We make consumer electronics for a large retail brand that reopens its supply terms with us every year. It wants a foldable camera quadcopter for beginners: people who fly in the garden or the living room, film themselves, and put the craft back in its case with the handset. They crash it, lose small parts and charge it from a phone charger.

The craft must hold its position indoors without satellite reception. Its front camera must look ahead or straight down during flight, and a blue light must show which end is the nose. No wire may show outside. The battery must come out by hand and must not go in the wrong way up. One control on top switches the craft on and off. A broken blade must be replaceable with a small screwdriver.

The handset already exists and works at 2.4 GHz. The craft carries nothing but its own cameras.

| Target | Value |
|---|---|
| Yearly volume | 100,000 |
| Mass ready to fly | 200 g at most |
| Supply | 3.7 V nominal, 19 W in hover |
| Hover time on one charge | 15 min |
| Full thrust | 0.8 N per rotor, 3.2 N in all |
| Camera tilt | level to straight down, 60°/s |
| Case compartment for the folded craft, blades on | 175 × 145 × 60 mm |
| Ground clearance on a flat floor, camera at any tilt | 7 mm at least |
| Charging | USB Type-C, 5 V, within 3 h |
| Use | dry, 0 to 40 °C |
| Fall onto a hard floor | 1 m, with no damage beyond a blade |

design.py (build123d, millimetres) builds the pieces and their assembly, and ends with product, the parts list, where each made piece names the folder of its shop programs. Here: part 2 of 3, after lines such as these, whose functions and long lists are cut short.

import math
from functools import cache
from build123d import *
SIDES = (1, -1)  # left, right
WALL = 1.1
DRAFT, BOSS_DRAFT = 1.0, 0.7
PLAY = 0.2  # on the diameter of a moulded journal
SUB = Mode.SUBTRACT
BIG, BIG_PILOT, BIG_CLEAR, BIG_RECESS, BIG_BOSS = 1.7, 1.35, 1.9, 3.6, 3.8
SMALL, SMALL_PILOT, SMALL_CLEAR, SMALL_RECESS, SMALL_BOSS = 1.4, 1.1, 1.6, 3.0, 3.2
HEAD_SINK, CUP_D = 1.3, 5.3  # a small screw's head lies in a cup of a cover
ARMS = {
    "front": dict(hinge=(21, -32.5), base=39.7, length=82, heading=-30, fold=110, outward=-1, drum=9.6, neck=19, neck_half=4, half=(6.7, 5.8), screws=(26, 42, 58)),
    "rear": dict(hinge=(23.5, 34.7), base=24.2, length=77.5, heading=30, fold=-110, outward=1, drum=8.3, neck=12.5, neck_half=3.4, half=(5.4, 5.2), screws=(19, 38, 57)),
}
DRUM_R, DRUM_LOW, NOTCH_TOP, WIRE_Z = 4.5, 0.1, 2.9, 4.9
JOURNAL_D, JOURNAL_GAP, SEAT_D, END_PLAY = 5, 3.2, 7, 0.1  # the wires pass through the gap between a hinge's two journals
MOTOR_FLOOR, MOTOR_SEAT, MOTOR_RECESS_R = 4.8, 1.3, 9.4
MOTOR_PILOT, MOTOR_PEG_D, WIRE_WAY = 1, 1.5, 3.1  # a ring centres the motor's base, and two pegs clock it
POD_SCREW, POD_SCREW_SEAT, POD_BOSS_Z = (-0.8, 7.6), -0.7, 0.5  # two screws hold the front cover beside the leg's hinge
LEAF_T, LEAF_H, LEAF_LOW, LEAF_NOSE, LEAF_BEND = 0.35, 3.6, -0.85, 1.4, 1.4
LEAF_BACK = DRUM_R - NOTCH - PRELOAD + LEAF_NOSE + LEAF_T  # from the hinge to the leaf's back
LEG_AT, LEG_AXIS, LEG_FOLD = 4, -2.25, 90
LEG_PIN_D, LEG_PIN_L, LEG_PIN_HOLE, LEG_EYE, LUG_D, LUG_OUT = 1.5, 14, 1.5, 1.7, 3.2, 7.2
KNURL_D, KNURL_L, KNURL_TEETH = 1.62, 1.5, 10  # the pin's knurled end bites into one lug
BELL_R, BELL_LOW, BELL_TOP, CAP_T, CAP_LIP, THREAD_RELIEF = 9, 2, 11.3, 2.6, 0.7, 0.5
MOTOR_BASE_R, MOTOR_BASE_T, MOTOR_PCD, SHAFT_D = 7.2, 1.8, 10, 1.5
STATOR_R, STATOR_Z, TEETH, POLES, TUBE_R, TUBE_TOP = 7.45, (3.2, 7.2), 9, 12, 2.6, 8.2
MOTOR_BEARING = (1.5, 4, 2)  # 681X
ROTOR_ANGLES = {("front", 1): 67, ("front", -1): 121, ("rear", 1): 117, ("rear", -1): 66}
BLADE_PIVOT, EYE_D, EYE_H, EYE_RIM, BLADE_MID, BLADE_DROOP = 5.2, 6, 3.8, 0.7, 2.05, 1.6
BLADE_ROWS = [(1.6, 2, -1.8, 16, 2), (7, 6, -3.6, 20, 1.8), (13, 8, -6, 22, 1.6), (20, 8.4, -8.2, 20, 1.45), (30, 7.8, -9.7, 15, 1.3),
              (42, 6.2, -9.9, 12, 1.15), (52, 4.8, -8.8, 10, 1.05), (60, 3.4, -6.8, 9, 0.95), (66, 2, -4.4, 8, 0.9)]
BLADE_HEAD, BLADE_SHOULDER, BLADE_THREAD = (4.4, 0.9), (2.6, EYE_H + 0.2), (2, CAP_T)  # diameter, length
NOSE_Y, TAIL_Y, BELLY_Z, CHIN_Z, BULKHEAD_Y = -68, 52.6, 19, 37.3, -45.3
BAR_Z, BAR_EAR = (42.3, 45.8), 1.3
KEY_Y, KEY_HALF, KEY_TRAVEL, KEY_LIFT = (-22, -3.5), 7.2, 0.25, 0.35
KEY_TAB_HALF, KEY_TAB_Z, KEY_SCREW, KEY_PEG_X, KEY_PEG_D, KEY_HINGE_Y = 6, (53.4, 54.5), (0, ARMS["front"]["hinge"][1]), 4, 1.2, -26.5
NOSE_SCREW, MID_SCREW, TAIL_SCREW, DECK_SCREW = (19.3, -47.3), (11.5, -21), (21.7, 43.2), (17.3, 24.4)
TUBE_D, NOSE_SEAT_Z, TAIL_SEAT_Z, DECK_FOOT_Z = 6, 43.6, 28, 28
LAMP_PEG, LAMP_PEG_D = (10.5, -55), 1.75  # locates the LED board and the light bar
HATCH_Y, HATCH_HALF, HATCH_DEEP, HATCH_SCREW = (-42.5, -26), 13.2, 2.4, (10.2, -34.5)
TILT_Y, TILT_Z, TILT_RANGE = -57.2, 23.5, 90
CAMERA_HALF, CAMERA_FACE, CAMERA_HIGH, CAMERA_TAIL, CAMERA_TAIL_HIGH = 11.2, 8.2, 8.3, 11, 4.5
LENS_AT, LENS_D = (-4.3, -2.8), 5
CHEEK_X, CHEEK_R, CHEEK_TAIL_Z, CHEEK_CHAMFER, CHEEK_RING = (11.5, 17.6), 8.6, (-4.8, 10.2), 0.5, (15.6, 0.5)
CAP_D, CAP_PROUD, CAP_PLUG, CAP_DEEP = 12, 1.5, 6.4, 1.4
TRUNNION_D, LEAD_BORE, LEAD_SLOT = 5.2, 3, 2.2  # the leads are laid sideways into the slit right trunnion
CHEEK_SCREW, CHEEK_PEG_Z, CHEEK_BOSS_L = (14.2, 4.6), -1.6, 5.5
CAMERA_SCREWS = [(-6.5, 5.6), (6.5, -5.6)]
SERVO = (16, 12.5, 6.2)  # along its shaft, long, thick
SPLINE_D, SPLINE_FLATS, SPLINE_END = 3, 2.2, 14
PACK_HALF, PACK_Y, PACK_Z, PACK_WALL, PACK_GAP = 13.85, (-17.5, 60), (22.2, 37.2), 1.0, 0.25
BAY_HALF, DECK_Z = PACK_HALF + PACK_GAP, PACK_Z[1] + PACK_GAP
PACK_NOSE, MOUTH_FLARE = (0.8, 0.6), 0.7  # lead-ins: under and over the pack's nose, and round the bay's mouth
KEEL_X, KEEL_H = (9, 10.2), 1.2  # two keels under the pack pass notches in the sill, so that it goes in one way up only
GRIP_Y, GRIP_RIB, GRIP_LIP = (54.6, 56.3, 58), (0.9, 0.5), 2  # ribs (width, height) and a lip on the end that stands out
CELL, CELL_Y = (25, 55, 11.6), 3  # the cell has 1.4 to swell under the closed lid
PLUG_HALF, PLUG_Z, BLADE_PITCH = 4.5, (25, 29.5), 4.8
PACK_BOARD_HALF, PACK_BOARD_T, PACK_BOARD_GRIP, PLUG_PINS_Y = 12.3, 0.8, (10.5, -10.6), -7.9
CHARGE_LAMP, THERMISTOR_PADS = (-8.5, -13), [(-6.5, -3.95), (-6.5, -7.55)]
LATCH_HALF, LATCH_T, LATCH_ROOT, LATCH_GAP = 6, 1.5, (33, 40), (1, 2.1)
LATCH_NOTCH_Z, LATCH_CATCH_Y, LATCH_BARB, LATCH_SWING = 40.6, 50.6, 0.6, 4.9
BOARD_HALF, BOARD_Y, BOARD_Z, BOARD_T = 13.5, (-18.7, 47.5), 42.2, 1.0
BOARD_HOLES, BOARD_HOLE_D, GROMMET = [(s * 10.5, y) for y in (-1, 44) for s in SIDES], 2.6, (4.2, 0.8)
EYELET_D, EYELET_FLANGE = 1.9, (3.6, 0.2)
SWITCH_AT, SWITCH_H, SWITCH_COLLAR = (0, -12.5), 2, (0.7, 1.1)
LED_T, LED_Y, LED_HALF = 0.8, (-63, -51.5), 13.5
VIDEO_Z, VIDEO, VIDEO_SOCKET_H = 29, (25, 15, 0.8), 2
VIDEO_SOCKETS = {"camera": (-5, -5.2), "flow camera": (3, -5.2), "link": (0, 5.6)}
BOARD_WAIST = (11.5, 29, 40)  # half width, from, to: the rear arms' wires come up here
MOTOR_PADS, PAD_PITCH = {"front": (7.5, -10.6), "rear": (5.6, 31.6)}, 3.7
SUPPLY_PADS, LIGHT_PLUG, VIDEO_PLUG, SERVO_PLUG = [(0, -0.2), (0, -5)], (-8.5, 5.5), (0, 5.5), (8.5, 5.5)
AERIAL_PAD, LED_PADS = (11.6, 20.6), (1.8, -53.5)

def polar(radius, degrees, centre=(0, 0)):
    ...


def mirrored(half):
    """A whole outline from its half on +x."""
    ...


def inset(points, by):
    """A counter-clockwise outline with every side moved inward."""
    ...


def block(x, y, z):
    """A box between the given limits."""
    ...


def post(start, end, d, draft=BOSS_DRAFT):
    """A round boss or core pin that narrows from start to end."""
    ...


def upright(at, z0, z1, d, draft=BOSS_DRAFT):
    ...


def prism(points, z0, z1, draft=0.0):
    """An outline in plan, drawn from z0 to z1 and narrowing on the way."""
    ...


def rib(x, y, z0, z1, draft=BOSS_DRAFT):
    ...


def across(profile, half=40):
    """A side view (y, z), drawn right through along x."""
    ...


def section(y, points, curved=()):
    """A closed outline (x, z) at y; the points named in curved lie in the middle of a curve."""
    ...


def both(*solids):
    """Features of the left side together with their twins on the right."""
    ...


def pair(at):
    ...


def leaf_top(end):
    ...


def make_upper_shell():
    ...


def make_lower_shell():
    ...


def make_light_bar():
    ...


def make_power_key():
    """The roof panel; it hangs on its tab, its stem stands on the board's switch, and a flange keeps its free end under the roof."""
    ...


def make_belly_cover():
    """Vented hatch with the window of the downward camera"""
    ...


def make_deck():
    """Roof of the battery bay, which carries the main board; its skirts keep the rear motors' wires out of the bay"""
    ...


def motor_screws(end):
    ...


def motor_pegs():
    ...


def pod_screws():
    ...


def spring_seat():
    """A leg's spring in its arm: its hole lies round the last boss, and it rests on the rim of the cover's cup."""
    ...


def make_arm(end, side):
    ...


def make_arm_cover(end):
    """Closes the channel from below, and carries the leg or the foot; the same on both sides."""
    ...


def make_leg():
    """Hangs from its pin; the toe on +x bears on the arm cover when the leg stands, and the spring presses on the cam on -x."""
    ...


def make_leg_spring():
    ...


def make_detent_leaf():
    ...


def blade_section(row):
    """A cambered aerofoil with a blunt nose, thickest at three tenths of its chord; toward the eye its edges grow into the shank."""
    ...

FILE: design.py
@cache
def make_blade(hand):
    """hand 1 turns counter-clockwise seen from above."""
    with BuildPart() as blade:
        add(Solid.make_loft([blade_section(row) for row in BLADE_ROWS]))
        add([upright((0, 0), BLADE_MID, z, EYE_D, DRAFT) for z in (EYE_H + EYE_RIM, 0)])
        add(upright((0, 0), EYE_H, EYE_H + EYE_RIM, BLADE_HEAD[0] + 0.2, 0), mode=SUB)  # the screw's head lies in the eye
        Hole((BLADE_SHOULDER[0] + 0.2) / 2)
        if hand < 0:
            mirror(about=Plane.XZ, mode=Mode.REPLACE)
    return blade.part


def cross(span, width):
    a, b = span / 2, width / 2
    return [p for k in range(4) for p in (polar(math.hypot(x, y), math.degrees(math.atan2(y, x)) + 90 * k) for x, y in ((a, -b), (a, b), (b, b)))]


def blade_screw_profile():
    """Half outline (r, z); z = 0 is the shoulder that seats on the bell."""
    (head, head_h), (shoulder, shoulder_h), (thread, thread_h) = BLADE_HEAD, BLADE_SHOULDER, BLADE_THREAD
    top = shoulder_h + head_h
    return [(0, -thread_h), (thread / 2 - 0.3, -thread_h), (thread / 2, 0.3 - thread_h), (thread / 2, 0), (shoulder / 2, 0), (shoulder / 2, shoulder_h),
            (head / 2, shoulder_h), (head / 2, top - 0.3), (head / 2 - 0.3, top), (0, top)]


BLADE_RECESS = (cross(2.1, 0.55), 1.2)


@cache
def make_blade_screw():
    top = BLADE_SHOULDER[1] + BLADE_HEAD[1]
    with BuildPart() as screw:
        with BuildSketch(Plane.XZ):
            Polygon(*blade_screw_profile(), align=None)
        revolve(axis=Axis.Z)
        add(prism(BLADE_RECESS[0], top, top - BLADE_RECESS[1]), mode=SUB)
    return screw.part


def ring(inner, outer, z0, z1):
    return upright((0, 0), z0, z1, 2 * outer, 0) - upright((0, 0), z0, z1, 2 * inner, 0)


def make_motor_base():
    bore, wide = MOTOR_BEARING[1] / 2, MOTOR_BEARING[2]
    with BuildPart() as base:
        add([ring(bore, MOTOR_BASE_R, 0, MOTOR_BASE_T), ring(bore, TUBE_R, 0, TUBE_TOP), ring(bore - 0.4, bore, wide, TUBE_TOP - wide)])
        with PolarLocations(MOTOR_PCD / 2, 3):
            Hole(0.8)
        with Locations(*motor_pegs()):
            Hole(MOTOR_PEG_D / 2 + 0.05)
        add(block((-MOTOR_BASE_R, -4.5), (-1.6, 1.6), (0, MOTOR_BASE_T)), mode=SUB)
    return base.part


def make_motor_stator():
    with BuildPart() as core:
        with BuildSketch(Plane.XY.offset(STATOR_Z[0])):
            Circle(STATOR_R)
            Circle(STATOR_R - 0.6, mode=SUB)
            with PolarLocations(STATOR_R, TEETH, 180 / TEETH):
                Rectangle(2, 1.2, mode=SUB)
            with PolarLocations(5.1, TEETH):
                Rectangle(3.9, 1.2)
            Circle(TUBE_R + 0.9)
            Circle(TUBE_R, mode=SUB)
        extrude(amount=STATOR_Z[1] - STATOR_Z[0])
    return core.part


def make_motor_winding():
    middle, high = sum(STATOR_Z) / 2, STATOR_Z[1] - STATOR_Z[0]
    with BuildPart() as coils:
        for k in range(TEETH):
            way = polar(1, 360 * k / TEETH)
            with BuildSketch(Plane((*polar(3.9, 360 * k / TEETH), middle), x_dir=(-way[1], way[0], 0), z_dir=(*way, 0))):
                RectangleRounded(2.7, high + 2, 1)
                Rectangle(1.2, high, mode=SUB)
            extrude(amount=2.7)
        add(ring(3.7, 4.4, STATOR_Z[0] - 1.2, STATOR_Z[0] - 0.4))  # links between the coils
    return coils.part


def make_motor_bearing():
    with BuildPart() as bearing:
        add(ring(MOTOR_BEARING[0] / 2 + 0.02, MOTOR_BEARING[1] / 2, 0, MOTOR_BEARING[2]))
    return bearing.part


def make_motor_bell():
    with BuildPart() as bell:
        add(ring(BELL_R - 0.55, BELL_R, BELL_LOW, BELL_TOP - CAP_LIP))
    return bell.part


def make_motor_magnets():
    with BuildPart() as magnets:
        add(ring(STATOR_R + 0.2, BELL_R - 0.55, STATOR_Z[0] - 0.2, STATOR_Z[1] + 0.2))
        with Locations((0, 0, sum(STATOR_Z) / 2)):
            with PolarLocations(STATOR_R + 0.3, POLES):
                Box(1, 0.7, 6, mode=SUB)
    return magnets.part


def make_motor_cap():
    with BuildPart() as cap:
        add([upright((0, 0), BELL_TOP - CAP_T, BELL_TOP, 2 * BELL_R - 1.1, 0), upright((0, 0), BELL_TOP - CAP_LIP, BELL_TOP, 2 * BELL_R - 0.1, 30),
             upright((0, 0), TUBE_TOP + 0.05, BELL_TOP + 3.2, 3, 0)])
        with Locations(*(polar(5.7, a) for a in (58, 122, 238, 302))):
            Hole(2.3)
        with PolarLocations(BLADE_PIVOT, 2):
            Hole(BLADE_THREAD[0] / 2)
        add([upright(at, BELL_TOP, BELL_TOP - THREAD_RELIEF, BLADE_THREAD[0] + 0.1, 0) for at in pair((BLADE_PIVOT, 0))], mode=SUB)
        Hole(SHAFT_D / 2)
    return cap.part


def make_motor_shaft():
    with BuildPart() as shaft:  # with its retaining clip
        add([upright((0, 0), -0.8, BELL_TOP + 3.2, SHAFT_D, 0), upright((0, 0), -0.35, -0.05, 3, 0)])
    return shaft.part


# ---------------------------------------------------------------- camera

def camera_outline(depth=0.0):
    """The housing's section at the tilt axis, on a plane that faces the nose."""
    with BuildSketch(Plane.XZ) as outline:
        RectangleRounded(2 * (CAMERA_HALF - depth), 2 * (CAMERA_HIGH - depth), 3 - depth)
    return outline.sketch.face()


def trunnion_bores():
    return post((-15, 0, 0), (15, 0, 0), TRUNNION_D + PLAY, 0)


def servo_room():
    wide, long, thick = SERVO
    right = CAMERA_HALF - WALL - 0.4
    return (right - wide, right), (-thick / 2, long - thick / 2), (-thick / 2, thick / 2)


FACE_PANELS = [(18.4, 4.2, 4.5, 0), (18.4, 8.2, -2.6, 2)]  # width, height, centre, chamfer of the lower corners


def panel_outline(wide, high, cut):
    foot = [(wide / 2 - cut, -high / 2), (wide / 2, cut - high / 2)] if cut else [(wide / 2, -high / 2)]
    return mirrored([*foot, (wide / 2, high / 2)])


@cache
def make_camera_front():
    inside = WALL + 0.6 - CAMERA_FACE
    _, (y0, _), (z0, z1) = servo_room()
    with BuildPart() as front:
        extrude(camera_outline(), amount=CAMERA_FACE, taper=3)
        chamfer(front.edges().group_by(Axis.Y)[0], 0.6)
        skin = front.part
        extrude(camera_outline(WALL), amount=-inside, taper=3, mode=SUB)
        with BuildSketch(Plane.XZ.offset(CAMERA_FACE)) as panels:
            for wide, high, z, cut in FACE_PANELS:
                with Locations((0, z)):
                    Polygon(*panel_outline(wide, high, cut), align=None)
            fillet(panels.vertices(), 1.2)
        extrude(amount=-0.6, mode=SUB)
        # screw bosses, the frame of the camera module and the servo's rest
        with BuildSketch(Plane.XZ.offset(0.2 - inside)):
            with Locations(*((x, z + math.copysign(1.5, z)) for x, z in CAMERA_SCREWS)):
                SlotCenterToCenter(3, SMALL_BOSS + 0.3, rotation=90)
        add(extrude(amount=inside - 0.2, taper=BOSS_DRAFT, mode=Mode.PRIVATE) & skin)
        x, z = LENS_AT
        add([block((x - 5.7, x + 4.3), (inside - 0.2, inside + 2), (z - 4.4, z + 4.3)) & skin, block((5, 6.2), (inside - 0.2, y0), (z0, z1))])
        add([block((x - 3.1, x + 3.1), (inside, 0), (z - 3.1, z + 3.1)), post((x, -10, z), (x, inside, z), LENS_D + 0.2, 0), trunnion_bores(),
             *(post((x, 0, z), (x, -5, z), SMALL_PILOT, 0) for x, z in CAMERA_SCREWS)], mode=SUB)
    return front.part


def camera_tail(depth=0.0):
    """Side view of the housing's rear half, or what lies that far inside it."""
    half = [(-3, CAMERA_HIGH + 1), (4, CAMERA_HIGH + 1), (CAMERA_TAIL, CAMERA_TAIL_HIGH - 0.4)]
    return across(inset([*((y, -z) for y, z in half), *reversed(half)], depth))


@cache
def make_camera_back():
    (x0, x1), (_, y1), (z0, z1) = servo_room()
    with BuildPart() as room:
        extrude(-camera_outline(WALL), amount=CAMERA_TAIL, taper=1.5)
        add(camera_tail(WALL), mode=Mode.INTERSECT)
    with BuildPart() as back:
        extrude(-camera_outline(), amount=CAMERA_TAIL, taper=1.5)
        add(camera_tail(), mode=Mode.INTERSECT)
        skin = back.part
        add(room.part, mode=SUB)
        # screw cups and the ribs that hold the servo
        add([post((x, 10, z), (x, 0, z), 5.6) & skin for x, z in CAMERA_SCREWS])
        add([block((x - 0.5, x + 0.5), (y1 - 2.8, 12), (-9, 9)) & camera_tail(WALL / 2) & block((-9, 9), (0, 12), (-7.6, 7.6)) for x in (-2, 2)])
        add(block((x0 - 1.1, x0), (y1 - 2.5, CAMERA_TAIL - 0.5), (0.2, 3.4)))
        add([block((x0 - 0.1, x1 + 0.1), (-1, y1), (z0 - 0.05, z1 + 0.05)), trunnion_bores()], mode=SUB)
        add([hole for x, z in CAMERA_SCREWS for hole in (post((x, 12, z), (x, 1, z), SMALL_RECESS + 0.2), post((x, 0, z), (x, 2, z), SMALL_CLEAR, 0))], mode=SUB)
    return back.part


FACEPLATE_T, FACEPLATE_GAP = 0.5, 0.2


@cache
def make_faceplate():
    wide, high, z, cut = FACE_PANELS[1]
    with BuildPart() as plate:
        with BuildSketch() as blank:
            Polygon(*panel_outline(wide - FACEPLATE_GAP, high - FACEPLATE_GAP, cut), align=None)
            fillet(blank.vertices(), 1.1)
            with Locations((LENS_AT[0], LENS_AT[1] - z)):
                Circle(LENS_D / 2 + 0.1, mode=SUB)
        extrude(amount=FACEPLATE_T)
    return plate.part


def cheek_outline(depth=0.0):
    """Side view of a cheek, on its inner face."""
    back = BULKHEAD_Y - TILT_Y - 0.1
    with BuildSketch(Plane.YZ.offset(CHEEK_X[0])) as outline:
        with BuildLine():
            r, (low, high) = CHEEK_R - depth, CHEEK_TAIL_Z
            arc = CenterArc((0, 0), r, 98, 188)
            Polyline(arc @ 1, (back - depth, low + depth), (back - depth, high - depth), arc @ 0)
        make_face()
    return outline.sketch.face()


def cheek_screw_hole():
    x, z = CHEEK_SCREW
    seat = BULKHEAD_Y - TILT_Y - CHEEK_BOSS_L
    return [post((x, -12, z), (x, seat - 1.2, z), BIG_RECESS + 0.15), post((x, seat - 1.5, z), (x, seat + 0.1, z), BIG_CLEAR, 0)]


def cheek_forks():
    """The notches that take the bulkhead's boss and peg"""
    (x, z), back, notches = CHEEK_SCREW, BULKHEAD_Y - TILT_Y, []
    for high, wide, y in ((z, BIG_BOSS + 0.15, back - CHEEK_BOSS_L), (CHEEK_PEG_Z, 2.3, back - 2.8)):
        notches += [post((x, y, high), (x, back, high), wide, 0), block((CHEEK_X[0], x), (y, back), (high - wide / 2, high + wide / 2))]
    return notches


def cheek_room():
    (inner, outer), (_, z) = CHEEK_X, CHEEK_SCREW
    seat = BULKHEAD_Y - TILT_Y - CHEEK_BOSS_L
    with BuildPart() as room:
        extrude(cheek_outline(WALL), amount=outer - inner - WALL - 0.4, taper=DRAFT)
        with BuildSketch(Plane.YZ.offset(outer)):  # the bar through which the screw passes
            with Locations((seat + 0.06, z - 2.9)):
                Rectangle(20, 12, align=(Align.MAX, Align.MIN))
        extrude(amount=inner - outer, taper=0.6, mode=SUB)
    return room.part


def cheek_lead_way():
    """Through the slit trunnion, and out at the back between the two notches"""
    (inner, outer), (x, z), back = CHEEK_X, CHEEK_SCREW, BULKHEAD_Y - TILT_Y
    floor = outer - CAP_DEEP - 1
    slit = [(0, -LEAD_SLOT / 2), (TRUNNION_D / 2 + 0.5, -LEAD_SLOT / 2), (TRUNNION_D / 2 + 0.5, LEAD_SLOT / 2), (0, LEAD_SLOT / 2)]
    return [post((floor, 0, 0), (inner - 2, 0, 0), LEAD_BORE, -BOSS_DRAFT),
            Solid.extrude_taper(Face(Wire.make_polygon([(floor, y, high) for y, high in reversed(slit)])), (inner - 2 - floor, 0, 0), -BOSS_DRAFT),
            block((inner, x), (back - 2, back), (CHEEK_PEG_Z, z))]


@cache
def make_cheek(side):
    """The left cheek holds the servo's shaft; the right one carries the leads."""
    (inner, outer), back, (ring_d, ring_high) = CHEEK_X, BULKHEAD_Y - TILT_Y, CHEEK_RING
    with BuildPart() as cheek:
        extrude(cheek_outline(), amount=outer - inner - ring_high, taper=DRAFT)
        chamfer([e for e in cheek.edges().group_by(Axis.X)[-1] if e.center().Y < back - 1], CHEEK_CHAMFER)
        add(post((outer - ring_high, 0, 0), (outer, 0, 0), ring_d, 30))
        add(cheek_room(), mode=SUB)
        # trunnion
        add([post((outer - 0.6, 0, 0), (outer - CAP_DEEP - 1, 0, 0), CAP_PLUG + 2, 0), post((outer - 0.6, 0, 0), (CAMERA_HALF - WALL, 0, 0), TRUNNION_D + 0.1)])
        add([post((outer, 0, 0), (outer - CAP_DEEP, 0, 0), CAP_PLUG, 0), *cheek_screw_hole()], mode=SUB)
        add(cheek_forks(), mode=SUB)
        if side > 0:
            socket = post((0, 0, 0), (SPLINE_END, 0, 0), SPLINE_D, 0) & block((0, 20), (-2, 2), (-SPLINE_FLATS / 2, SPLINE_FLATS / 2))
            add([socket, post((0, 0, 0), (outer, 0, 0), SMALL_CLEAR, 0), post((outer, 0, 0), (SPLINE_END + 1, 0, 0), SMALL_RECESS, 0)], mode=SUB)
        else:
            add(cheek_lead_way(), mode=SUB)
            mirror(about=Plane.YZ, mode=Mode.REPLACE)
    return cheek.part


@cache
def make_cheek_cap():
    with BuildPart() as cap:
        add(upright((0, 0), 0, CAP_PROUD, CAP_D, 8))
        fillet(cap.edges().group_by(Axis.Z)[-1], 0.5)
        add(ring(CAP_PLUG / 2 - 1.2, CAP_PLUG / 2 - 0.05, 0.1 - CAP_DEEP, 0))
    return cap.part


def make_camera_module():
    """6 x 6 mm camera module; it looks along +z from the shoulder on z = 0."""
    with BuildPart() as module:
        add([block((-3, 3), (-3, 3), (-2.4, 0)), upright((0, 0), 0, 1.1, LENS_D, 0)])
        add(upright((0, 0), 1.1, 0.8, 2.6, 45), mode=SUB)
    return module.part


def make_servo_case():
    with BuildPart() as case:
        add(block(*servo_room()))
    return case.part


def make_servo_shaft():
    start = servo_room()[0][1]
    with BuildPart() as shaft:
        add(post((start, 0, 0), (SPLINE_END, 0, 0), SPLINE_D - 0.04, 0) & block((0, 20), (-2, 2), (0.02 - SPLINE_FLATS / 2, SPLINE_FLATS / 2 - 0.02)))
        add(post((SPLINE_END, 0, 0), (start + 0.5, 0, 0), SMALL_PILOT, 0), mode=SUB)
    return shaft.part


# ---------------------------------------------------------------- battery

PACK_RIM = PACK_Z[1] - PACK_WALL
PACK_BOARD_Z = (PLUG_Z[1], PLUG_Z[1] + PACK_BOARD_T)
USB_C_HIGH = 3.3  # USB Type-C receptacle


def pack_outline(depth=0.0):
    with BuildSketch(Plane.XY.offset(PACK_RIM)) as outline:
        with Locations((0, sum(PACK_Y) / 2)):
            RectangleRounded(2 * (PACK_HALF - depth), PACK_Y[1] - PACK_Y[0] - 2 * depth, max(1.5 - depth, 0.4))
    return outline.sketch.face()


def tray_notch():
    """For the plug and the charging socket."""
    mouth = mirrored([(PLUG_HALF + 0.1, PLUG_Z[0]), (PLUG_HALF + 0.25, PACK_RIM)])
    return Solid.extrude(Face(section(PACK_Y[0] - 1, mouth)), (0, 2.5, 0))


def nose_chamfer(z, size):
    """Breaks the pack's front edge at that height; a positive size counts upward."""
    return across([(PACK_Y[0] - 1, z + size + math.copysign(1, size)), (PACK_Y[0] + abs(size), z), (PACK_Y[0] - 1, z)])


@cache
def make_battery_tray():
    floor, (wide, proud) = PACK_Z[0] + PACK_WALL, GRIP_RIB
    with BuildPart() as tray:
        extrude(-pack_outline(), amount=PACK_RIM - PACK_Z[0], taper=0.5)
        add(nose_chamfer(PACK_Z[0], PACK_NOSE[0]), mode=SUB)
        add(both(*(rib((PACK_HALF - 0.8, PACK_HALF + proud), (y - wide / 2, y + wide / 2), PACK_RIM, floor) for y in GRIP_Y)))
        extrude(-pack_outline(PACK_WALL), amount=PACK_RIM - floor, taper=0.5, mode=SUB)
        add([rib((-PACK_HALF + 0.5, PACK_HALF - 0.5), (CELL_Y - 1.45, CELL_Y - 0.15), floor - 0.1, PACK_BOARD_Z[1] + 1.5),
             *both(rib((PACK_BOARD_GRIP[0] - 0.7, PACK_BOARD_GRIP[0] + 0.5), (PACK_Y[0] + 0.5, CELL_Y - 0.5), floor - 0.1, PLUG_Z[1]))])
        add([*both(rib(KEEL_X, (PACK_Y[0] + PACK_NOSE[0] + 0.1, PACK_Y[1] - 1), PACK_Z[0], PACK_Z[0] - KEEL_H)),
             rib((2 - PACK_HALF, PACK_HALF - 2), (PACK_Y[1] - 1.5, PACK_Y[1] - 0.2), PACK_Z[0], PACK_Z[0] - GRIP_LIP)])
        add(tray_notch(), mode=SUB)
    return tray.part


def latch_under(y):
    """Height of the latch's underside."""
    return PACK_Z[1] + LATCH_GAP[0] + (LATCH_GAP[1] - LATCH_GAP[0]) * (y - LATCH_ROOT[1]) / (PACK_Y[1] - LATCH_ROOT[1])


def latch_gap(end):
    """The gap under the latch, from its rounded root to that y."""
    root, top, half, r = LATCH_ROOT[1], PACK_Z[1], LATCH_HALF + 2, 0.3
    return across([(root + r, top), (end, top), (end, latch_under(end)), (root + r, latch_under(root + r)), (root, top + LATCH_GAP[0] - r), (root, top + r)], half)


def latch_core():
    """Hollows the latch's root from inside."""
    return rib((1.2 - LATCH_HALF, LATCH_HALF - 1.2), (LATCH_ROOT[0] + 1.5, LATCH_ROOT[1] - 2), PACK_RIM, PACK_Z[1] + LATCH_GAP[0] + 0.3)


@cache
def make_battery_lid():
    """The tongue above its rear end is the latch: its barb stands behind the tail wall, its ribbed pad outside."""
    top, end, catch, barb = PACK_Z[1], PACK_Y[1], LATCH_CATCH_Y, LATCH_NOTCH_Z + LATCH_BARB
    root_top, end_top = (latch_under(y) + LATCH_T for y in (LATCH_ROOT[1], end))
    with BuildPart() as lid:
        extrude(pack_outline(), amount=PACK_WALL)
        add(nose_chamfer(top, -PACK_NOSE[1]), mode=SUB)
        add(across([(LATCH_ROOT[0], top), (end, top), (end, end_top), (LATCH_ROOT[1], root_top), (LATCH_ROOT[0] + 0.8, root_top)], LATCH_HALF))
        add(across([(catch - 3.6, latch_under(catch) + LATCH_T - 0.3), (catch, latch_under(catch) + LATCH_T - 0.3), (catch, barb), (catch - 0.6, barb)], LATCH_HALF))
        add([block((-LATCH_HALF, LATCH_HALF), (y + 1, y + 1 + GRIP_RIB[0]), (end_top - 1, end_top + GRIP_RIB[1])) for y in GRIP_Y])
        add([latch_gap(end + 1), latch_core(), upright(CHARGE_LAMP, PACK_RIM, top, 1.2, 0)], mode=SUB)
        edge = PACK_HALF - PACK_WALL - 0.1
        add([block((-PLUG_HALF, PLUG_HALF), (PACK_Y[0], PACK_Y[0] + 1), (PACK_BOARD_Z[1] + USB_C_HIGH + 0.1, PACK_RIM)),
             *both(block((edge - 1, edge), (PACK_Y[0] + 3, PACK_Y[1] - 3), (PACK_RIM - 0.9, PACK_RIM)), upright(PACK_BOARD_GRIP, PACK_RIM, PACK_BOARD_Z[1], 1.8))])
    return lid.part


def make_cell():
    with BuildPart() as cell:
        with Locations((0, CELL_Y, PACK_Z[0] + PACK_WALL)):
            Box(*CELL, align=(Align.CENTER, Align.MIN, Align.MIN))
        fillet(cell.edges().filter_by(Axis.Y), 2)
    return cell.part


def pack_board_outline():
    """Its tongue carries the USB Type-C socket to the face of the pack."""
    return mirrored([(PLUG_HALF, PACK_Y[0]), (PLUG_HALF, PACK_Y[0] + 0.8), (PLUG_HALF + 0.5, PACK_Y[0] + 1.3), (PACK_BOARD_HALF, PACK_Y[0] + 1.3), (PACK_BOARD_HALF, CELL_Y - 1.5)])


def make_pack_board():
    with BuildPart() as board:
        with BuildSketch():
            Polygon(*pack_board_outline(), align=None)
        extrude(amount=PACK_BOARD_T)
    return board.part


def contact_blades():
    middle = sum(PLUG_Z) / 2
    return both(block((BLADE_PITCH / 2 - 0.3, BLADE_PITCH / 2 + 0.3), (PACK_Y[0], PACK_Y[0] + 4), (middle - 1.4, middle + 1.4)))


def make_battery_plug():
    with BuildPart() as plug:
        add(block((-PLUG_HALF, PLUG_HALF), (PACK_Y[0], PLUG_PINS_Y + 1.5), PLUG_Z))
        add(both(block((BLADE_PITCH / 2 - 0.35, BLADE_PITCH / 2 + 0.35), (PACK_Y[0], PACK_Y[0] + 4.5), (PLUG_Z[0] + 0.7, PLUG_Z[1] - 0.7))), mode=SUB)
    return plug.part


def make_battery_socket():
    with BuildPart() as socket:
        add([block((-PLUG_HALF - 0.45, PLUG_HALF + 0.45), (PACK_Y[0] - 6.35, PACK_Y[0] - 1.35), PLUG_Z), block((-3.3, 3.3), (PACK_Y[0] - 2, PACK_Y[0]), PLUG_Z), *contact_blades()])
    return socket.part


# ---------------------------------------------------------------- boards and standard parts

def board_outline():
    half, y0, y1 = BOARD_WAIST
    return mirrored([(BOARD_HALF - 1, BOARD_Y[0]), (BOARD_HALF, BOARD_Y[0] + 1), (BOARD_HALF, y0 - 2), (half, y0), (half, y1 - 1), (BOARD_HALF, y1 + 1),
                     (BOARD_HALF, BOARD_Y[1] - 1), (BOARD_HALF - 1, BOARD_Y[1])])


def make_main_board():
    with BuildPart() as board:
        with BuildSketch():
            Polygon(*board_outline(), align=None)
            with Locations(*BOARD_HOLES):
                Circle(BOARD_HOLE_D / 2, mode=SUB)
        extrude(amount=BOARD_T)
    return board.part


def led_board_outline():
    return mirrored([(LED_HALF - 1, LED_Y[0]), (LED_HALF + 3, LED_Y[0] + 6), (LED_HALF + 3, LED_Y[1])])


def make_led_board():
    with BuildPart() as board:
        with BuildSketch():
            Polygon(*led_board_outline(), align=None)
            with Locations(*pair(LAMP_PEG)):
                Circle(BIG_CLEAR / 2, mode=SUB)
        extrude(amount=LED_T)
    return board.part


def make_video_board():
    wide, long, thick = VIDEO
    with BuildPart() as board:
        Box(wide, long, thick, align=(Align.CENTER, Align.CENTER, Align.MIN))
        with Locations(*pair((HATCH_SCREW[0], 0))):
            Hole(SMALL_CLEAR / 2)
        add([block((-6, 1), (-3, 3), (thick, thick + 1.4)), block((3, 7), (-2, 2), (thick, thick + 0.9))])
        with Locations(*((x, y, thick) for x, y in VIDEO_SOCKETS.values())):  # keyed sockets, all on top
            add(block((-3, 3), (-1.4, 1.4), (0, VIDEO_SOCKET_H)))
            add([block((-2.4, 2.4), (-0.8, 0.8), (0.6, VIDEO_SOCKET_H)), block((1, 2), (0, 1.4), (0.6, VIDEO_SOCKET_H))], mode=SUB)
    return board.part


def make_switch_case():
    with BuildPart() as case:  # 3 x 4 tactile switch
        add(block((-1.5, 1.5), (-2, 2), (0, 1.4)))
        add([upright((0, 0), 1.4, SWITCH_COLLAR[0], 1.9, 0), upright((0, 0), SWITCH_COLLAR[1], SWITCH_COLLAR[0] - KEY_TRAVEL, 2.5, 0)], mode=SUB)
    return case.part


def make_switch_plunger():
    with BuildPart() as plunger:  # its dome presses the collar under the case's cover
        add([upright((0, 0), SWITCH_COLLAR[0], SWITCH_H, 1.8, 0), upright((0, 0), *SWITCH_COLLAR, 2.4, 0)])
    return plunger.part


def make_grommet():
    d, lip = GROMMET
    with BuildPart() as grommet:  # as squeezed
        add([ring(EYELET_D / 2, d / 2, -lip, 0), ring(EYELET_D / 2, BOARD_HOLE_D / 2, 0, BOARD_T), ring(EYELET_D / 2, d / 2, BOARD_T, BOARD_T + lip)])
    return grommet.part


def make_eyelet():
    """The board's screw clamps this sleeve, which squeezes the grommet by a sixth and no more."""
    (d, thick), top = EYELET_FLANGE, BOARD_T + GROMMET[1]
    with BuildPart() as eyelet:
        add([ring(0.75, EYELET_D / 2, -GROMMET[1], top), ring(0.75, d / 2, top, top + thick)])
    return eyelet.part


def make_screw(d, length, head, high, tip, point):
    """Cross-recessed pan head screw."""
    with BuildPart() as screw:
        with BuildSketch(Plane.XZ):
            Polygon((0, -length), (tip / 2, -length), (d / 2, point - length), (d / 2, 0), (head / 2, 0), (head / 2, 0.55 * high), (0.34 * head, high), (0, high), align=None)
        revolve(axis=Axis.Z)
        add(prism(cross(0.55 * head, 0.13 * head), high, 0.35 * high), mode=SUB)
    return screw.part


def make_leg_pin():
    with BuildPart() as pin:
        Cylinder(LEG_PIN_D / 2, LEG_PIN_L, align=(Align.CENTER, Align.CENTER, Align.MIN))
        chamfer(pin.edges().filter_by(GeomType.CIRCLE), 0.15)
        with BuildSketch():
            with PolarLocations(KNURL_D / 2 - 0.15, KNURL_TEETH):
                RegularPolygon(0.15, 3)
        extrude(amount=KNURL_L)
    return pin.part


# ---------------------------------------------------------------- places

CORNERS = [(end, side) for end in ARMS for side in SIDES]
UPSIDE_DOWN = Rot(180, 0, 0)
CAMERA = Pos(0, TILT_Y, TILT_Z)


def arm_place(end, side):
    arm = ARMS[end]
    return Pos(side * arm["hinge"][0], arm["hinge"][1], arm["base"]) * Rot(0, 0, arm["heading"] if side > 0 else 180 - arm["heading"])


def motor_place(end, side):
    return arm_place(end, side) * Pos(ARMS[end]["length"], 0, MOTOR_FLOOR)


def rotor_place(end, side):
    return Pos(motor_place(end, side).position) * Rot(0, 0, ROTOR_ANGLES[end, side])


def blade_place(end, side, k):
    return rotor_place(end, side) * Rot(0, 0, 180 * k) * Pos(BLADE_PIVOT, 0, BELL_TOP)


def leg_place(side):
    return arm_place("front", side) * Pos(ARMS["front"]["length"] + LEG_AT, 0, LEG_AXIS)


def leaf_place(end, side):
    (x, y), outward = ARMS[end]["hinge"], ARMS[end]["outward"]
    return Plane((side * (x - LEAF_BACK), y, leaf_top(end) - LEAF_H / 2), x_dir=(side, 0, 0), z_dir=(0, 0, side * outward)).location


def hand(end, side):
    """1 for a rotor that turns counter-clockwise seen from above."""
    return -side if end == "front" else side

def spot(place, *point):
    return [round(v, 3) for v in (place * Pos(*point)).position]


def way(place, *direction):
    return [round(v, 4) for v in (place * Pos(*direction)).position - place.position]


if __name__ == "__main__":
    base, stator, winding, bearing = make_motor_base(), make_motor_stator(), make_motor_winding(), make_motor_bearing()
    bell, magnets, cap, shaft = make_motor_bell(), make_motor_magnets(), make_motor_cap(), make_motor_shaft()
    module, grommet, eyelet, leg_pin = make_camera_module(), make_grommet(), make_eyelet(), make_leg_pin()
    big_screw, shell_screw = (make_screw(BIG, length, 3.2, 1.4, 0.3, 1.36) for length in (6, 8))
    motor_screw = make_screw(1.6, 3, 3.2, 1.3, 1.2, 0.2)
    short_screw, small_screw, long_screw = (make_screw(SMALL, length, 2.7, 1.16, 0.3, 1.12) for length in (4, 5, 6))
    shell_screws = [(NOSE_SCREW, NOSE_SEAT_Z), (MID_SCREW, DECK_Z)]
    on_board = Pos(*SWITCH_AT, BOARD_Z + BOARD_T)
    assembly = Compound(children=[
        Location() * make_lower_shell(),  # Lower shell-1
        Location() * make_upper_shell(),  # Upper shell-1
        Location() * make_light_bar(),  # Light bar-1
        Location() * make_power_key(),  # Power key-1
        Pos(*KEY_SCREW, KEY_TAB_Z[0]) * UPSIDE_DOWN * short_screw,  # Key screw-1
        Location() * make_belly_cover(),  # Belly cover-1
        Location() * make_deck(),  # Deck-1
        arm_place("front", 1) * make_arm("front", 1),  # Front arm-1
        arm_place("front", -1) * make_arm("front", -1),  # Right front arm-1
        arm_place("rear", 1) * make_arm("rear", 1),  # Rear arm-1
        arm_place("rear", -1) * make_arm("rear", -1),  # Right rear arm-1
        *[arm_place("front", s) * make_arm_cover("front") for s in SIDES],  # Front cover
        *[arm_place("rear", s) * make_arm_cover("rear") for s in SIDES],  # Rear cover
        *[arm_place(e, s) * Pos(x, 0, HEAD_SINK) * UPSIDE_DOWN * small_screw for e, s in CORNERS for x in ARMS[e]["screws"]],  # Cover screw
        *[arm_place("front", s) * Pos(*at, POD_SCREW_SEAT) * UPSIDE_DOWN * short_screw for s in SIDES for at in pod_screws()],  # Pod screw
        *[leaf_place(*c) * make_detent_leaf() for c in CORNERS],  # Detent leaf
        *[leg_place(s) * make_leg() for s in SIDES],  # Leg
        *[leg_place(s) * Pos(0, LEG_PIN_L / 2, 0) * Rot(90, 0, 0) * leg_pin for s in SIDES],  # Leg pin
        *[arm_place("front", s) * spring_seat() * make_leg_spring() for s in SIDES],  # Leg spring
        *[motor_place(*c) * base for c in CORNERS],  # Motor base
        *[motor_place(*c) * stator for c in CORNERS],  # Motor stator
        *[motor_place(*c) * winding for c in CORNERS],  # Motor winding
        *[motor_place(*c) * Pos(0, 0, z) * bearing for c in CORNERS for z in (0, TUBE_TOP - MOTOR_BEARING[2])],  # Motor bearing
        *[rotor_place(*c) * bell for c in CORNERS],  # Motor bell
        *[rotor_place(*c) * magnets for c in CORNERS],  # Motor magnets
        *[rotor_place(*c) * cap for c in CORNERS],  # Motor cap
        *[rotor_place(*c) * shaft for c in CORNERS],  # Motor shaft
        *[arm_place(e, s) * Pos(*at, MOTOR_FLOOR - MOTOR_SEAT) * UPSIDE_DOWN * motor_screw for e, s in CORNERS for at in motor_screws(e)],  # Motor screw
        *[blade_place(*c, k) * make_blade(-1) for c in CORNERS if hand(*c) < 0 for k in (0, 1)],  # Blade CW
        *[blade_place(*c, k) * make_blade(1) for c in CORNERS if hand(*c) > 0 for k in (0, 1)],  # Blade CCW
        *[blade_place(*c, k) * make_blade_screw() for c in CORNERS for k in (0, 1)],  # Blade screw
        CAMERA * make_camera_front(),  # Camera front-1
        CAMERA * make_camera_back(),  # Camera back-1
        CAMERA * Pos(0, 0.6 - CAMERA_FACE, FACE_PANELS[1][2]) * Rot(90, 0, 0) * make_faceplate(),  # Faceplate-1
        CAMERA * Pos(LENS_AT[0], WALL + 0.6 - CAMERA_FACE, LENS_AT[1]) * Rot(90, 0, 0) * module,  # Camera module-1
        CAMERA * make_servo_case(),  # Servo case-1
        CAMERA * make_servo_shaft(),  # Servo shaft-1
        *[CAMERA * Pos(x, 1, z) * Rot(-90, 0, 0) * small_screw for x, z in CAMERA_SCREWS],  # Camera screw
        CAMERA * make_cheek(1),  # Left cheek-1
        CAMERA * make_cheek(-1),  # Right cheek-1
        CAMERA * Pos(SPLINE_END + 1, 0, 0) * Rot(0, 90, 0) * short_screw,  # Servo screw-1
        *[CAMERA * Pos(s * CHEEK_X[1], 0, 0) * Rot(0, s * 90, 0) * make_cheek_cap() for s in SIDES],  # Cheek cap
        *[Pos(s * CHEEK_SCREW[0], BULKHEAD_Y - CHEEK_BOSS_L - 1.2, TILT_Z + CHEEK_SCREW[1]) * Rot(90, 0, 0) * big_screw for s in SIDES],  # Cheek screw
        *[Pos(*at, z - 1.2) * UPSIDE_DOWN * shell_screw for half, z in shell_screws for at in pair(half)],  # Shell screw
        *[Pos(*at, TAIL_SEAT_Z - 1.2) * UPSIDE_DOWN * big_screw for at in pair(TAIL_SCREW)],  # Tail screw
        *[Pos(*at, DECK_FOOT_Z + 1) * short_screw for at in pair(DECK_SCREW)],  # Deck screw
        Pos(0, 0, BOARD_Z) * make_main_board(),  # Main board-1
        on_board * make_switch_case(),  # Switch case-1
        on_board * make_switch_plunger(),  # Switch plunger-1
        *[Pos(*at, BOARD_Z) * grommet for at in BOARD_HOLES],  # Grommet
        *[Pos(*at, BOARD_Z) * eyelet for at in BOARD_HOLES],  # Eyelet
        *[Pos(*at, BOARD_Z + BOARD_T + GROMMET[1] + EYELET_FLANGE[1]) * long_screw for at in BOARD_HOLES],  # Board screw
        Pos(0, 0, BAR_Z[0] - LED_T) * make_led_board(),  # LED board-1
        Pos(0, HATCH_SCREW[1], VIDEO_Z) * make_video_board(),  # Video board-1
        *[Pos(*at, VIDEO_Z + VIDEO[2]) * short_screw for at in pair(HATCH_SCREW)],  # Video screw
        Pos(0, HATCH_SCREW[1], BELLY_Z + 1.6) * UPSIDE_DOWN * module,  # Flow camera-1
        *[Pos(*at, BELLY_Z + HEAD_SINK) * UPSIDE_DOWN * short_screw for at in pair(HATCH_SCREW)],  # Hatch screw
        Location() * make_battery_socket(),  # Battery socket-1
        Location() * make_battery_tray(),  # Battery tray-1
        Location() * make_battery_lid(),  # Battery lid-1
        Location() * make_cell(),  # Cell-1
        Pos(0, 0, PACK_BOARD_Z[0]) * make_pack_board(),  # Pack board-1
        Location() * make_battery_plug(),  # Battery plug-1
    ])

    GREY, SLATE, BLACK = "#5a5c62 paint", "#666d78 paint", "#1d1d20 plastic"
    MOTOR = "brushless outrunner motor 1504, 3000 rpm/V, 3.7 V 11 W, three-phase"
    SERVO_NAME, SWITCH = "2 g micro servo 16 x 12.5 x 6.2, 3.7 V, 200:1 gears with potentiometer, 20 mN m", "tactile switch 3 x 4 x 2, 50 mA"

    def made(name, material, finish, **more):
        return {name: {"folder": name.lower().replace(" ", "_"), "material": material, "finish": finish, **more}}

    def bought(name, what, material, finish, grams, **more):
        return {name: {"bought": what, "material": material, "finish": finish, "grams": grams, **more}}

    def tapped(d, pitch, start, end):
        return {"male": False, "d": d, "pitch": pitch, "from": list(start), "to": list(end)}

    pieces = {
        **made("Lower shell", "ABS", SLATE), **made("Upper shell", "ABS", SLATE), **made("Light bar", "PC", "#3f6fd8 plastic"), **made("Power key", "ABS", SLATE),
        **made("Belly cover", "ABS", "#5a5c62 plastic"), **made("Deck", "ABS", "#8a8c90 plastic"), **made("Front arm", "ABS", GREY), **made("Rear arm", "ABS", GREY),
        **made("Right front arm", "ABS", GREY), **made("Right rear arm", "ABS", GREY), **made("Leg spring", "stainless spring steel 301", "stainless steel", flexible=True),
        **made("Front cover", "ABS", "#5a5c62 plastic"), **made("Rear cover", "ABS", "#5a5c62 plastic"),
        **made("Detent leaf", "stainless spring steel 301", "stainless steel", flexible=True), **made("Leg", "ABS", BLACK),
        **made("Blade CW", "PA6-GF30", "#6e6461 plastic"), **made("Blade CCW", "PA6-GF30", "#6e6461 plastic"),
        **made("Blade screw", "cold-heading steel C10C", "nickel", threads=[{"male": True, "d": BLADE_THREAD[0], "pitch": 0.4, "from": [0, 0, -BLADE_THREAD[1]], "to": [0, 0, -0.4]}]),
        **made("Camera front", "ABS", "#38393c plastic"), **made("Camera back", "ABS", "#38393c plastic"), **made("Faceplate", "PC", "#141416 plastic"),
        **made("Left cheek", "ABS", "#77797e paint"), **made("Right cheek", "ABS", "#77797e paint"), **made("Cheek cap", "ABS", "#8d8f94 paint"),
        **made("Battery tray", "ABS", "#5a5c62 plastic"), **made("Battery lid", "ABS", "#5a5c62 plastic"),
        **made("Main board", "FR4", "#1c4f9c plastic"), **made("LED board", "FR4", "#1c4f9c plastic"), **made("Pack board", "FR4", "#1c4f9c plastic"),
        **bought("Motor base", MOTOR, "aluminium", "#303134 paint", 0.85, threads=[tapped(1.6, 0.35, (*polar(MOTOR_PCD / 2, 120 * k), 0), (*polar(MOTOR_PCD / 2, 120 * k), MOTOR_BASE_T)) for k in range(3)]),
        **bought("Motor stator", MOTOR, "steel", "#3d5a46 paint", 2.2), **bought("Motor winding", MOTOR, "copper", "copper", 1.3),
        **bought("Motor bearing", MOTOR, "steel", "steel", 0.1), **bought("Motor bell", MOTOR, "steel", "#b4b5b7 paint", 1.9),
        **bought("Motor magnets", MOTOR, "steel", "nickel", 1.1), **bought("Motor shaft", MOTOR, "steel", "steel", 0.2),
        **bought("Motor cap", MOTOR, "aluminium", "#4a4642 paint", 1.1, threads=[tapped(BLADE_THREAD[0], 0.4, (s * BLADE_PIVOT, 0, BELL_TOP - THREAD_RELIEF), (s * BLADE_PIVOT, 0, BELL_TOP - CAP_T)) for s in SIDES]),
        **bought("Servo case", SERVO_NAME, "ABS", "black plastic", 1.8),
        **bought("Servo shaft", SERVO_NAME, "acetal (POM)", "white plastic", 0.1),
        **bought("Camera module", "camera module 6 x 6 mm with lens and lead, 2.8 V 0.1 W", "glass", "#50555e plastic", 0.3),
        **bought("Flow camera", "optical flow camera module 6 x 6 mm with lens and lead, 2.8 V 0.05 W", "glass", "#50555e plastic", 0.3),
        **bought("Video board", "Wi-Fi video and optical flow module 2.4 GHz, 3.7 V 1 W", "FR4", "#1d6b3a paint", 2.2),
        **bought("Switch case", SWITCH, "PA6", "steel", 0.04), **bought("Switch plunger", SWITCH, "PA6", "black plastic", 0.01),
        **bought("Grommet", "silicone damping grommet M1.4 for a 1 mm board", "silicone", "#d9772b rubber", 0.03),
        **bought("Eyelet", "flanged brass eyelet 1.9 x 2.6", "brass", "brass", 0.04),
        **bought("Cell", "protected lithium polymer pouch cell 11.6 x 25 x 55, 3.7 V 1600 mAh 15C, with 20 A fuse and 10k NTC thermistor", "aluminium", "aluminium", 32),
        **bought("Battery plug", "2-pole battery receptacle, 20 A", "PA6", "black plastic", 0.6), **bought("Battery socket", "2-pole battery blade connector, 20 A", "PA6", "black plastic", 0.7),
        **bought("Leg pin", f"knurled hinge pin {LEG_PIN_D} x {LEG_PIN_L}", "stainless steel", "steel", 0.2),
        "Motor screw": {"bought": "ISO7045 M1.6x3"},  # with a nylon locking patch
        **{name: {"bought": f"TAPPING {size}", "finish": "blackened steel"} for size, names in (
            (f"{BIG}x8", ("Shell screw",)), (f"{BIG}x6", ("Tail screw", "Cheek screw")), (f"{SMALL}x4", ("Servo screw", "Deck screw", "Video screw", "Hatch screw", "Pod screw", "Key screw")),
            (f"{SMALL}x5", ("Cover screw", "Camera screw")), (f"{SMALL}x6", ("Board screw",))) for name in names},
    }

    UP, DOWN, AHEAD, ASTERN = [0, 0, 1], [0, 0, -1], [0, -1, 0], [0, 1, 0]
    FOLDED_ROTOR = {"front": 282, "rear": 232}  # a rotor's heading, from its arm's, when the blades are laid back for packing
    BLADE_FOLD, BLADE_RANGE = 88, (-98, 119)  # a blade swings back until it meets the bell, and forward until it meets the hub

    def copies(name, first, count=1):
        return [f"{name}-{first + k}" for k in range(count)]

    def put(names, source=UP, travel=20):
        return {"put": [names] if isinstance(names, str) else names, "from": source, "travel": travel}

    bodies = {"frame": []}
    joints, stops, joins, drives, bends, cables, arm_groups, blade_steps = [], [], [], [], [], [], [], []
    blade_count, packed = {1: 0, -1: 0}, {}
    for n, (end, side) in enumerate(CORNERS):
        arm, place, corner = ARMS[end], arm_place(end, side), f"{end} {'left' if side > 0 else 'right'}"
        beam, cover, leaf = f"{end.title()} arm-1" if side > 0 else f"Right {end} arm-1", f"{end.title()} cover-{n % 2 + 1}", f"Detent leaf-{n + 1}"
        fixed = [*(f"Motor {part}-{n + 1}" for part in ("base", "stator", "winding")), *copies("Motor bearing", 2 * n + 1, 2)]
        turning = [f"Motor {part}-{n + 1}" for part in ("bell", "magnets", "cap", "shaft")]
        cover_screws, base_screws, blade_screws = copies("Cover screw", 3 * n + 1, 3), copies("Motor screw", 3 * n + 1, 3), copies("Blade screw", 2 * n + 1, 2)
        bodies[f"{corner} arm"] = [beam, cover, *fixed, *cover_screws, *base_screws]
        bodies[f"{corner} rotor"] = [*turning, *blade_screws]
        steps = [put(beam), put(fixed + turning), put(base_screws, DOWN)]

        turn = hand(end, side)
        heading = arm["heading"] + FOLDED_ROTOR[end] if side > 0 else 180 - arm["heading"] - FOLDED_ROTOR[end]
        packed[corner] = {f"{corner} rotor": turn * (heading - ROTOR_ANGLES[end, side]) % 360}
        joints.append({"name": f"{corner} rotor", "type": "hinge", "on": f"{corner} arm", "moves": f"{corner} rotor", "at": spot(motor_place(end, side), 0, 0, 0), "axis": [0, 0, turn]})
        drives.append({"joint": f"{corner} rotor", "by": [fixed[1], turning[1]], "rated": 0.005, "peak": 0.0085, "speed": 48000})
        blades = copies("Blade CCW" if turn > 0 else "Blade CW", blade_count[turn] + 1, 2)
        blade_count[turn] += 2
        for k, blade in enumerate(blades):
            name = f"{corner} blade {'AB'[k]}"
            bodies[name] = [blade]
            joints.append({"name": name, "type": "hinge", "on": f"{corner} rotor", "moves": name, "at": spot(blade_place(end, side, k), 0, 0, 0), "axis": [0, 0, turn],
                           "range": list(BLADE_RANGE), "holds_by": "load"})
            packed[corner][name] = BLADE_FOLD * side * turn * (1 if k else -1)
        blade_steps += [put(blades), put(blade_screws)]
        joins += [[screw, turning[2], "glue"] for screw in blade_screws]  # thread locker that a driver undoes

        if end == "front":
            leg, pin, spring, beside_leg = f"Leg-{n + 1}", f"Leg pin-{n + 1}", f"Leg spring-{n + 1}", copies("Pod screw", 2 * n + 1, 2)
            bodies[f"{corner} leg"] = [leg]
            bodies[f"{corner} arm"].extend([pin, spring, *beside_leg])
            joints.append({"name": f"{corner} leg", "type": "hinge", "on": f"{corner} arm", "moves": f"{corner} leg", "at": spot(leg_place(side), 0, 0, 0), "axis": way(place, 0, 1, 0),
                           "range": [0, LEG_FOLD], "holds_by": [spring, leg], "lifted": True})
            stops += [{"joint": f"{corner} leg", "at": at, "between": [leg, cover]} for at in (0, LEG_FOLD)]
            joins.append([pin, cover, "press"])
            bends.append([spring, leg])
            steps += [put(spring, DOWN), {"group": f"{corner} cover", "steps": [put(cover), put(leg, DOWN), put(pin, way(place, 0, 1, 0))]},
                      put(f"@{corner} cover", DOWN), put(cover_screws + beside_leg, DOWN)]
            packed[corner][f"{corner} leg"] = LEG_FOLD
            first = packed[corner]
        else:
            steps += [put(cover, DOWN), put(cover_screws, DOWN)]
            ahead = corner.replace("rear", "front")
            first = {**packed[ahead], f"{ahead} fold": abs(ARMS["front"]["fold"]), **packed[corner]}
        joints.insert(0, {"name": f"{corner} fold", "type": "hinge", "on": "frame", "moves": f"{corner} arm", "at": spot(place, 0, 0, 0), "axis": [0, 0, side * math.copysign(1, arm["fold"])],
                          "range": [0, abs(arm["fold"])], "holds_by": [leaf, beam], "after": first, "lifted": True})
        stops += [{"joint": f"{corner} fold", "at": at, "between": [beam, "Lower shell-1"]} for at in (0, abs(arm["fold"]))]
        bends.append([leaf, beam])
        arm_groups.append({"group": corner, "steps": steps})

    camera = ["Camera front-1", "Camera back-1", "Faceplate-1", "Camera module-1", "Servo case-1", *copies("Camera screw", 1, 2)]
    battery = ["Battery tray-1", "Battery lid-1", "Cell-1", "Pack board-1", "Battery plug-1"]
    bodies.update({"camera": camera, "battery": battery, "plunger": ["Switch plunger-1"]})
    key_swing = round(math.degrees(KEY_TRAVEL / (SWITCH_AT[1] - KEY_HINGE_Y)), 1)
    joints += [
        {"name": "camera tilt", "type": "hinge", "on": "frame", "moves": "camera", "at": [0, TILT_Y, TILT_Z], "axis": [1, 0, 0], "range": [0, TILT_RANGE]},
        {"name": "battery", "type": "slide", "on": "frame", "moves": "battery", "at": [0, PACK_Y[1], sum(PACK_Z) / 2], "axis": ASTERN, "range": [0, PACK_Y[1] - PACK_Y[0]],
         "comes_out": True, "after": {"latch": LATCH_SWING}, "holds_by": ["Battery lid-1", "Upper shell-1"]},
        {"name": "switch", "type": "slide", "on": "frame", "moves": "plunger", "at": [*SWITCH_AT, BOARD_Z + BOARD_T + SWITCH_H], "axis": DOWN, "range": [0, KEY_TRAVEL],
         "holds_by": ["Switch plunger-1", "Switch case-1"]}]
    stops += [{"joint": "battery", "at": 0, "between": ["Battery plug-1", "Battery socket-1"]},
              *({"joint": "switch", "at": at, "between": ["Switch plunger-1", "Switch case-1"]} for at in (0, KEY_TRAVEL))]
    drives.append({"joint": "camera tilt", "by": ["Servo shaft-1", "Servo case-1"], "rated": 0.01, "peak": 0.02, "speed": 60})
    # The faceplate and the cell are on double-sided tape, and the battery lid is welded ultrasonically
    joins += [["Faceplate-1", "Camera front-1", "glue"], ["Camera module-1", "Camera front-1", "glue"], ["Flow camera-1", "Belly cover-1", "glue"],
              ["Cheek cap-1", "Left cheek-1", "glue"], ["Cheek cap-2", "Right cheek-1", "glue"], ["Switch case-1", "Main board-1", "solder"],
              ["Battery lid-1", "Battery tray-1", "weld"], ["Cell-1", "Battery tray-1", "glue"], ["Battery plug-1", "Pack board-1", "solder"]]

    # Supply: the cell gives 3.7 V (4.2 V full), 5 A in hover and 16 A at most, through its own fuse and protection circuit and the 20 A blade connector to the main board.
    # The pack board charges it from USB-C with 0.8 A, by a switching charger that loses 0.2 W and reads the thermistor on the cell, when the pack is out of the craft.
    # VBAT reaches only the master switch, two MOSFETs that the power key latches, and the regulator that they enable: switched off, the craft draws microamps.
    # VSW rail, behind the master switch: four three-phase MOSFET bridges with their controllers, 4 A each at most, by the motors' three AWG 26 leads in FEP,
    #   whose bare ends pass through the arm and are soldered through the board; a bead of silicone fixes each lead beside its joint.
    #   A controller that loses its motor's back EMF opens its bridge.
    # VAUX rail, from VSW through a 1.1 A resettable fuse, 0.6 A: the servo, 0.2 A, by a three-core lead; the video board, 0.3 A, by a four-core lead with its serial line;
    #   the nose lights, 0.03 A, by two wires. Both cameras plug into the top of the video board. All plugs are made before the upper shell goes on.
    # 3.0 V rail, from the regulator, 0.05 A: flight controller, inertial sensor, barometer and radio.
    # The motors have no brakes or encoders. The handset's stop button ends the throttle signals; the power key takes the supply from the bridges.
    def lead(d, finish, *points):
        cables.append({"d": d, "finish": finish, "through": [[body, [round(v, 2) for v in at], list(heading)] for body, at, heading in points]})

    board_top, video_top = BOARD_Z + BOARD_T, VIDEO_Z + VIDEO[2]
    for end, side in CORNERS:
        arm, place, body = ARMS[end], arm_place(end, side), f"{end} {'left' if side > 0 else 'right'} arm"
        inward, (x, y), (pad_x, pad_y) = way(place, -1, 0, 0), arm["hinge"], MOTOR_PADS[end]
        leave = 180 + arm["heading"] + arm["fold"] / 2  # through the hinge's axis, bent as far to one side when open as to the other when folded
        for k, colour in zip((-1, 0, 1), ("black", "red", "yellow")):
            z, high, pad = WIRE_Z + 0.8 * k, arm["base"] + WIRE_Z + 0.8 * k, pad_x + PAD_PITCH * k
            run = [(arm["length"] - 4.6, 0.85 * k, MOTOR_FLOOR + 0.6), (arm["length"] - 10.5, 0.85 * k, MOTOR_FLOOR + 0.6),
                   *((at, 2.8, z) for at in reversed(arm["screws"])), (arm["neck"] + WALL, 0.4, z), (DRUM_R + 2, 0, z), (JOURNAL_D / 2, 0, z)]
            inside = [((*polar(3.5, leave, (x, y)), high), (*polar(1, leave), 0))]
            if end == "front":
                inside += [((x - 8, y - 3.3, high + 0.3), (-1, 0, 0.1)), ((x - 13.5, y + 3, high + 1.5), (-0.1, 1, 0.2)), ((pad_x - 0.6 + 0.8 * k, MID_SCREW[1], 47.6), ASTERN),
                           ((pad, pad_y - 3.8, 47.4), (0.3 * k, 1, -0.1))]
            else:
                duct, rise = BAY_HALF + 1.6, y + 3.4 - 0.9 * k
                inside += [((duct, rise, high + 3.9), UP), ((duct - 0.1, rise, DECK_Z), (-0.1, 0, 1)), ((13.4, rise - 0.5, 43.5), (-0.25, -0.1, 1)),
                           (((13 + pad) / 2, (rise + pad_y) / 2, 48.3 - 1.3 * k), (pad - 13, pad_y - rise, 0))]
            lead(0.8, f"{colour} plastic", *((body, spot(place, along, side * aside, up), inward) for along, aside, up in run),
                 *(("frame", (side * at[0], *at[1:]), (side * to[0], *to[1:])) for at, to in (*inside, ((pad, pad_y, board_top), DOWN))))
    for side, colour, pad in zip(SIDES, ("red", "black"), SUPPLY_PADS):
        lead(1.8, f"{colour} rubber", ("frame", (side * 3.1, PACK_Y[0] - 5.4, PLUG_Z[1]), UP), ("frame", (side * 3.1, PACK_Y[0] - 5.4, 42), UP),
             ("frame", (side * 3.4, (PACK_Y[0] - 5.4 + pad[1]) / 2, 52 + side), (-0.15 * side, 1, 0)), ("frame", (*pad, board_top), DOWN))
        lead(0.6, f"{colour} rubber", ("frame", (side * LED_PADS[0], LED_PADS[1], BAR_Z[0]), UP), ("frame", (-2.5, -47, 48 + side * 0.4), (-0.2, 1, 0.2)),
             ("frame", (-6.4 - side * 0.35, -30, 50), (0, 1, 0.1)), ("frame", (-7.5 - side * 0.35, -2, 53), (-0.1, 1, -0.2)), ("frame", (LIGHT_PLUG[0] - side * 0.5, LIGHT_PLUG[1], board_top + 4.3), DOWN))

    def through_trunnion(dy, dz):
        """A lead's way from the tilt axis, where it only twists, through the right cheek to behind the bulkhead."""
        return [("camera", spot(CAMERA, 1.2 - CAMERA_HALF, dy, dz), (-1, 0.1, 0)), ("frame", spot(CAMERA, dy - 13.4, 3.5, dz), (-0.15, 1, 0.1)),
                ("frame", (dy - 13, BULKHEAD_Y + 0.6, TILT_Z + 1 + dz), ASTERN), ("frame", (dy - 14, BULKHEAD_Y + 4.6, VIDEO_Z + 0.5 + dz), UP)]

    def video_socket(name):
        x, y = VIDEO_SOCKETS[name]
        return ("frame", (x, HATCH_SCREW[1] + y, video_top + 0.6), DOWN)

    (servo_x, _), _, _ = servo_room()
    for k, colour in zip((-1, 0, 1), ("#c87a2a", "red", "#5b3a22")):
        apart = 0.6 * k
        lead(0.55, f"{colour} rubber", ("camera", spot(CAMERA, servo_x, 0.4, apart), (-1, 0, 0)), *through_trunnion(0.4, apart),
             ("frame", (-7, -38 + apart, 41), (1, 0.3, 0.7)), ("frame", (apart + 6, -29, 50.5), (0.2, 1, 0.2)), ("frame", (apart + 7.5, -2, 54), (0.1, 1, -0.2)),
             ("frame", (SERVO_PLUG[0] + k, SERVO_PLUG[1], board_top + 4.3), DOWN))
    lead(0.8, "#b8862e plastic", ("camera", spot(CAMERA, LENS_AT[0] - 2.7, -4.1, LENS_AT[1] + 1), (0, 1, 0.5)), *through_trunnion(-0.4, 0),
         ("frame", (-9.7, BULKHEAD_Y + 5, video_top + 6), (1, 0.1, 0)), video_socket("camera"))
    lead(0.8, "#b8862e plastic", ("frame", (0, HATCH_SCREW[1], BELLY_Z + 4), UP), ("frame", (-1.2, HATCH_SCREW[1] - 4, BELLY_Z + 7.5), (-0.3, -1, 0.1)),
         ("frame", (-2.5, HATCH_SCREW[1] - 8.5, video_top + 1), UP), ("frame", (0.2, HATCH_SCREW[1] - 6.9, video_top + 4.6), (1, 0.6, 0)), video_socket("flow camera"))
    lead(1.3, "white rubber", (*video_socket("link")[:2], UP), ("frame", (0, HATCH_SCREW[1] + 6, 44), (0, 0.1, 1)), ("frame", (-2, -21, 51.5), (-0.3, 1, 0.5)),
         ("frame", (-3.6, -12, 55), ASTERN), ("frame", (*VIDEO_PLUG, board_top + 4.3), DOWN))
    lead(0.8, "white rubber", ("frame", (8, HATCH_SCREW[1] - 5, video_top), UP), ("frame", (8, HATCH_SCREW[1] - 5.5, 45), UP), ("frame", (5, -52, 50.5), AHEAD))  # Wi-Fi aerial
    lead(0.6, "white rubber", ("frame", (*AERIAL_PAD, board_top), UP), ("frame", (8, 26, 55), (-0.1, 1, 0.1)), ("frame", (7, 42, 54), ASTERN))  # quarter-wave aerial of the radio
    for side, colour, (x, y) in zip(SIDES, ("red", "black"), THERMISTOR_PADS):
        lead(1.8, f"{colour} rubber", ("battery", (side * BLADE_PITCH / 2, CELL_Y, PACK_Z[1] - 3.4), AHEAD), ("battery", (side * BLADE_PITCH / 2, PLUG_PINS_Y, PACK_BOARD_Z[1]), (0, -1, -0.8)))
        lead(0.5, "white rubber", ("battery", (x + side * 0.4, CELL_Y, PACK_Z[1] - 3.4), AHEAD), ("battery", (x, y, PACK_BOARD_Z[1]), DOWN))
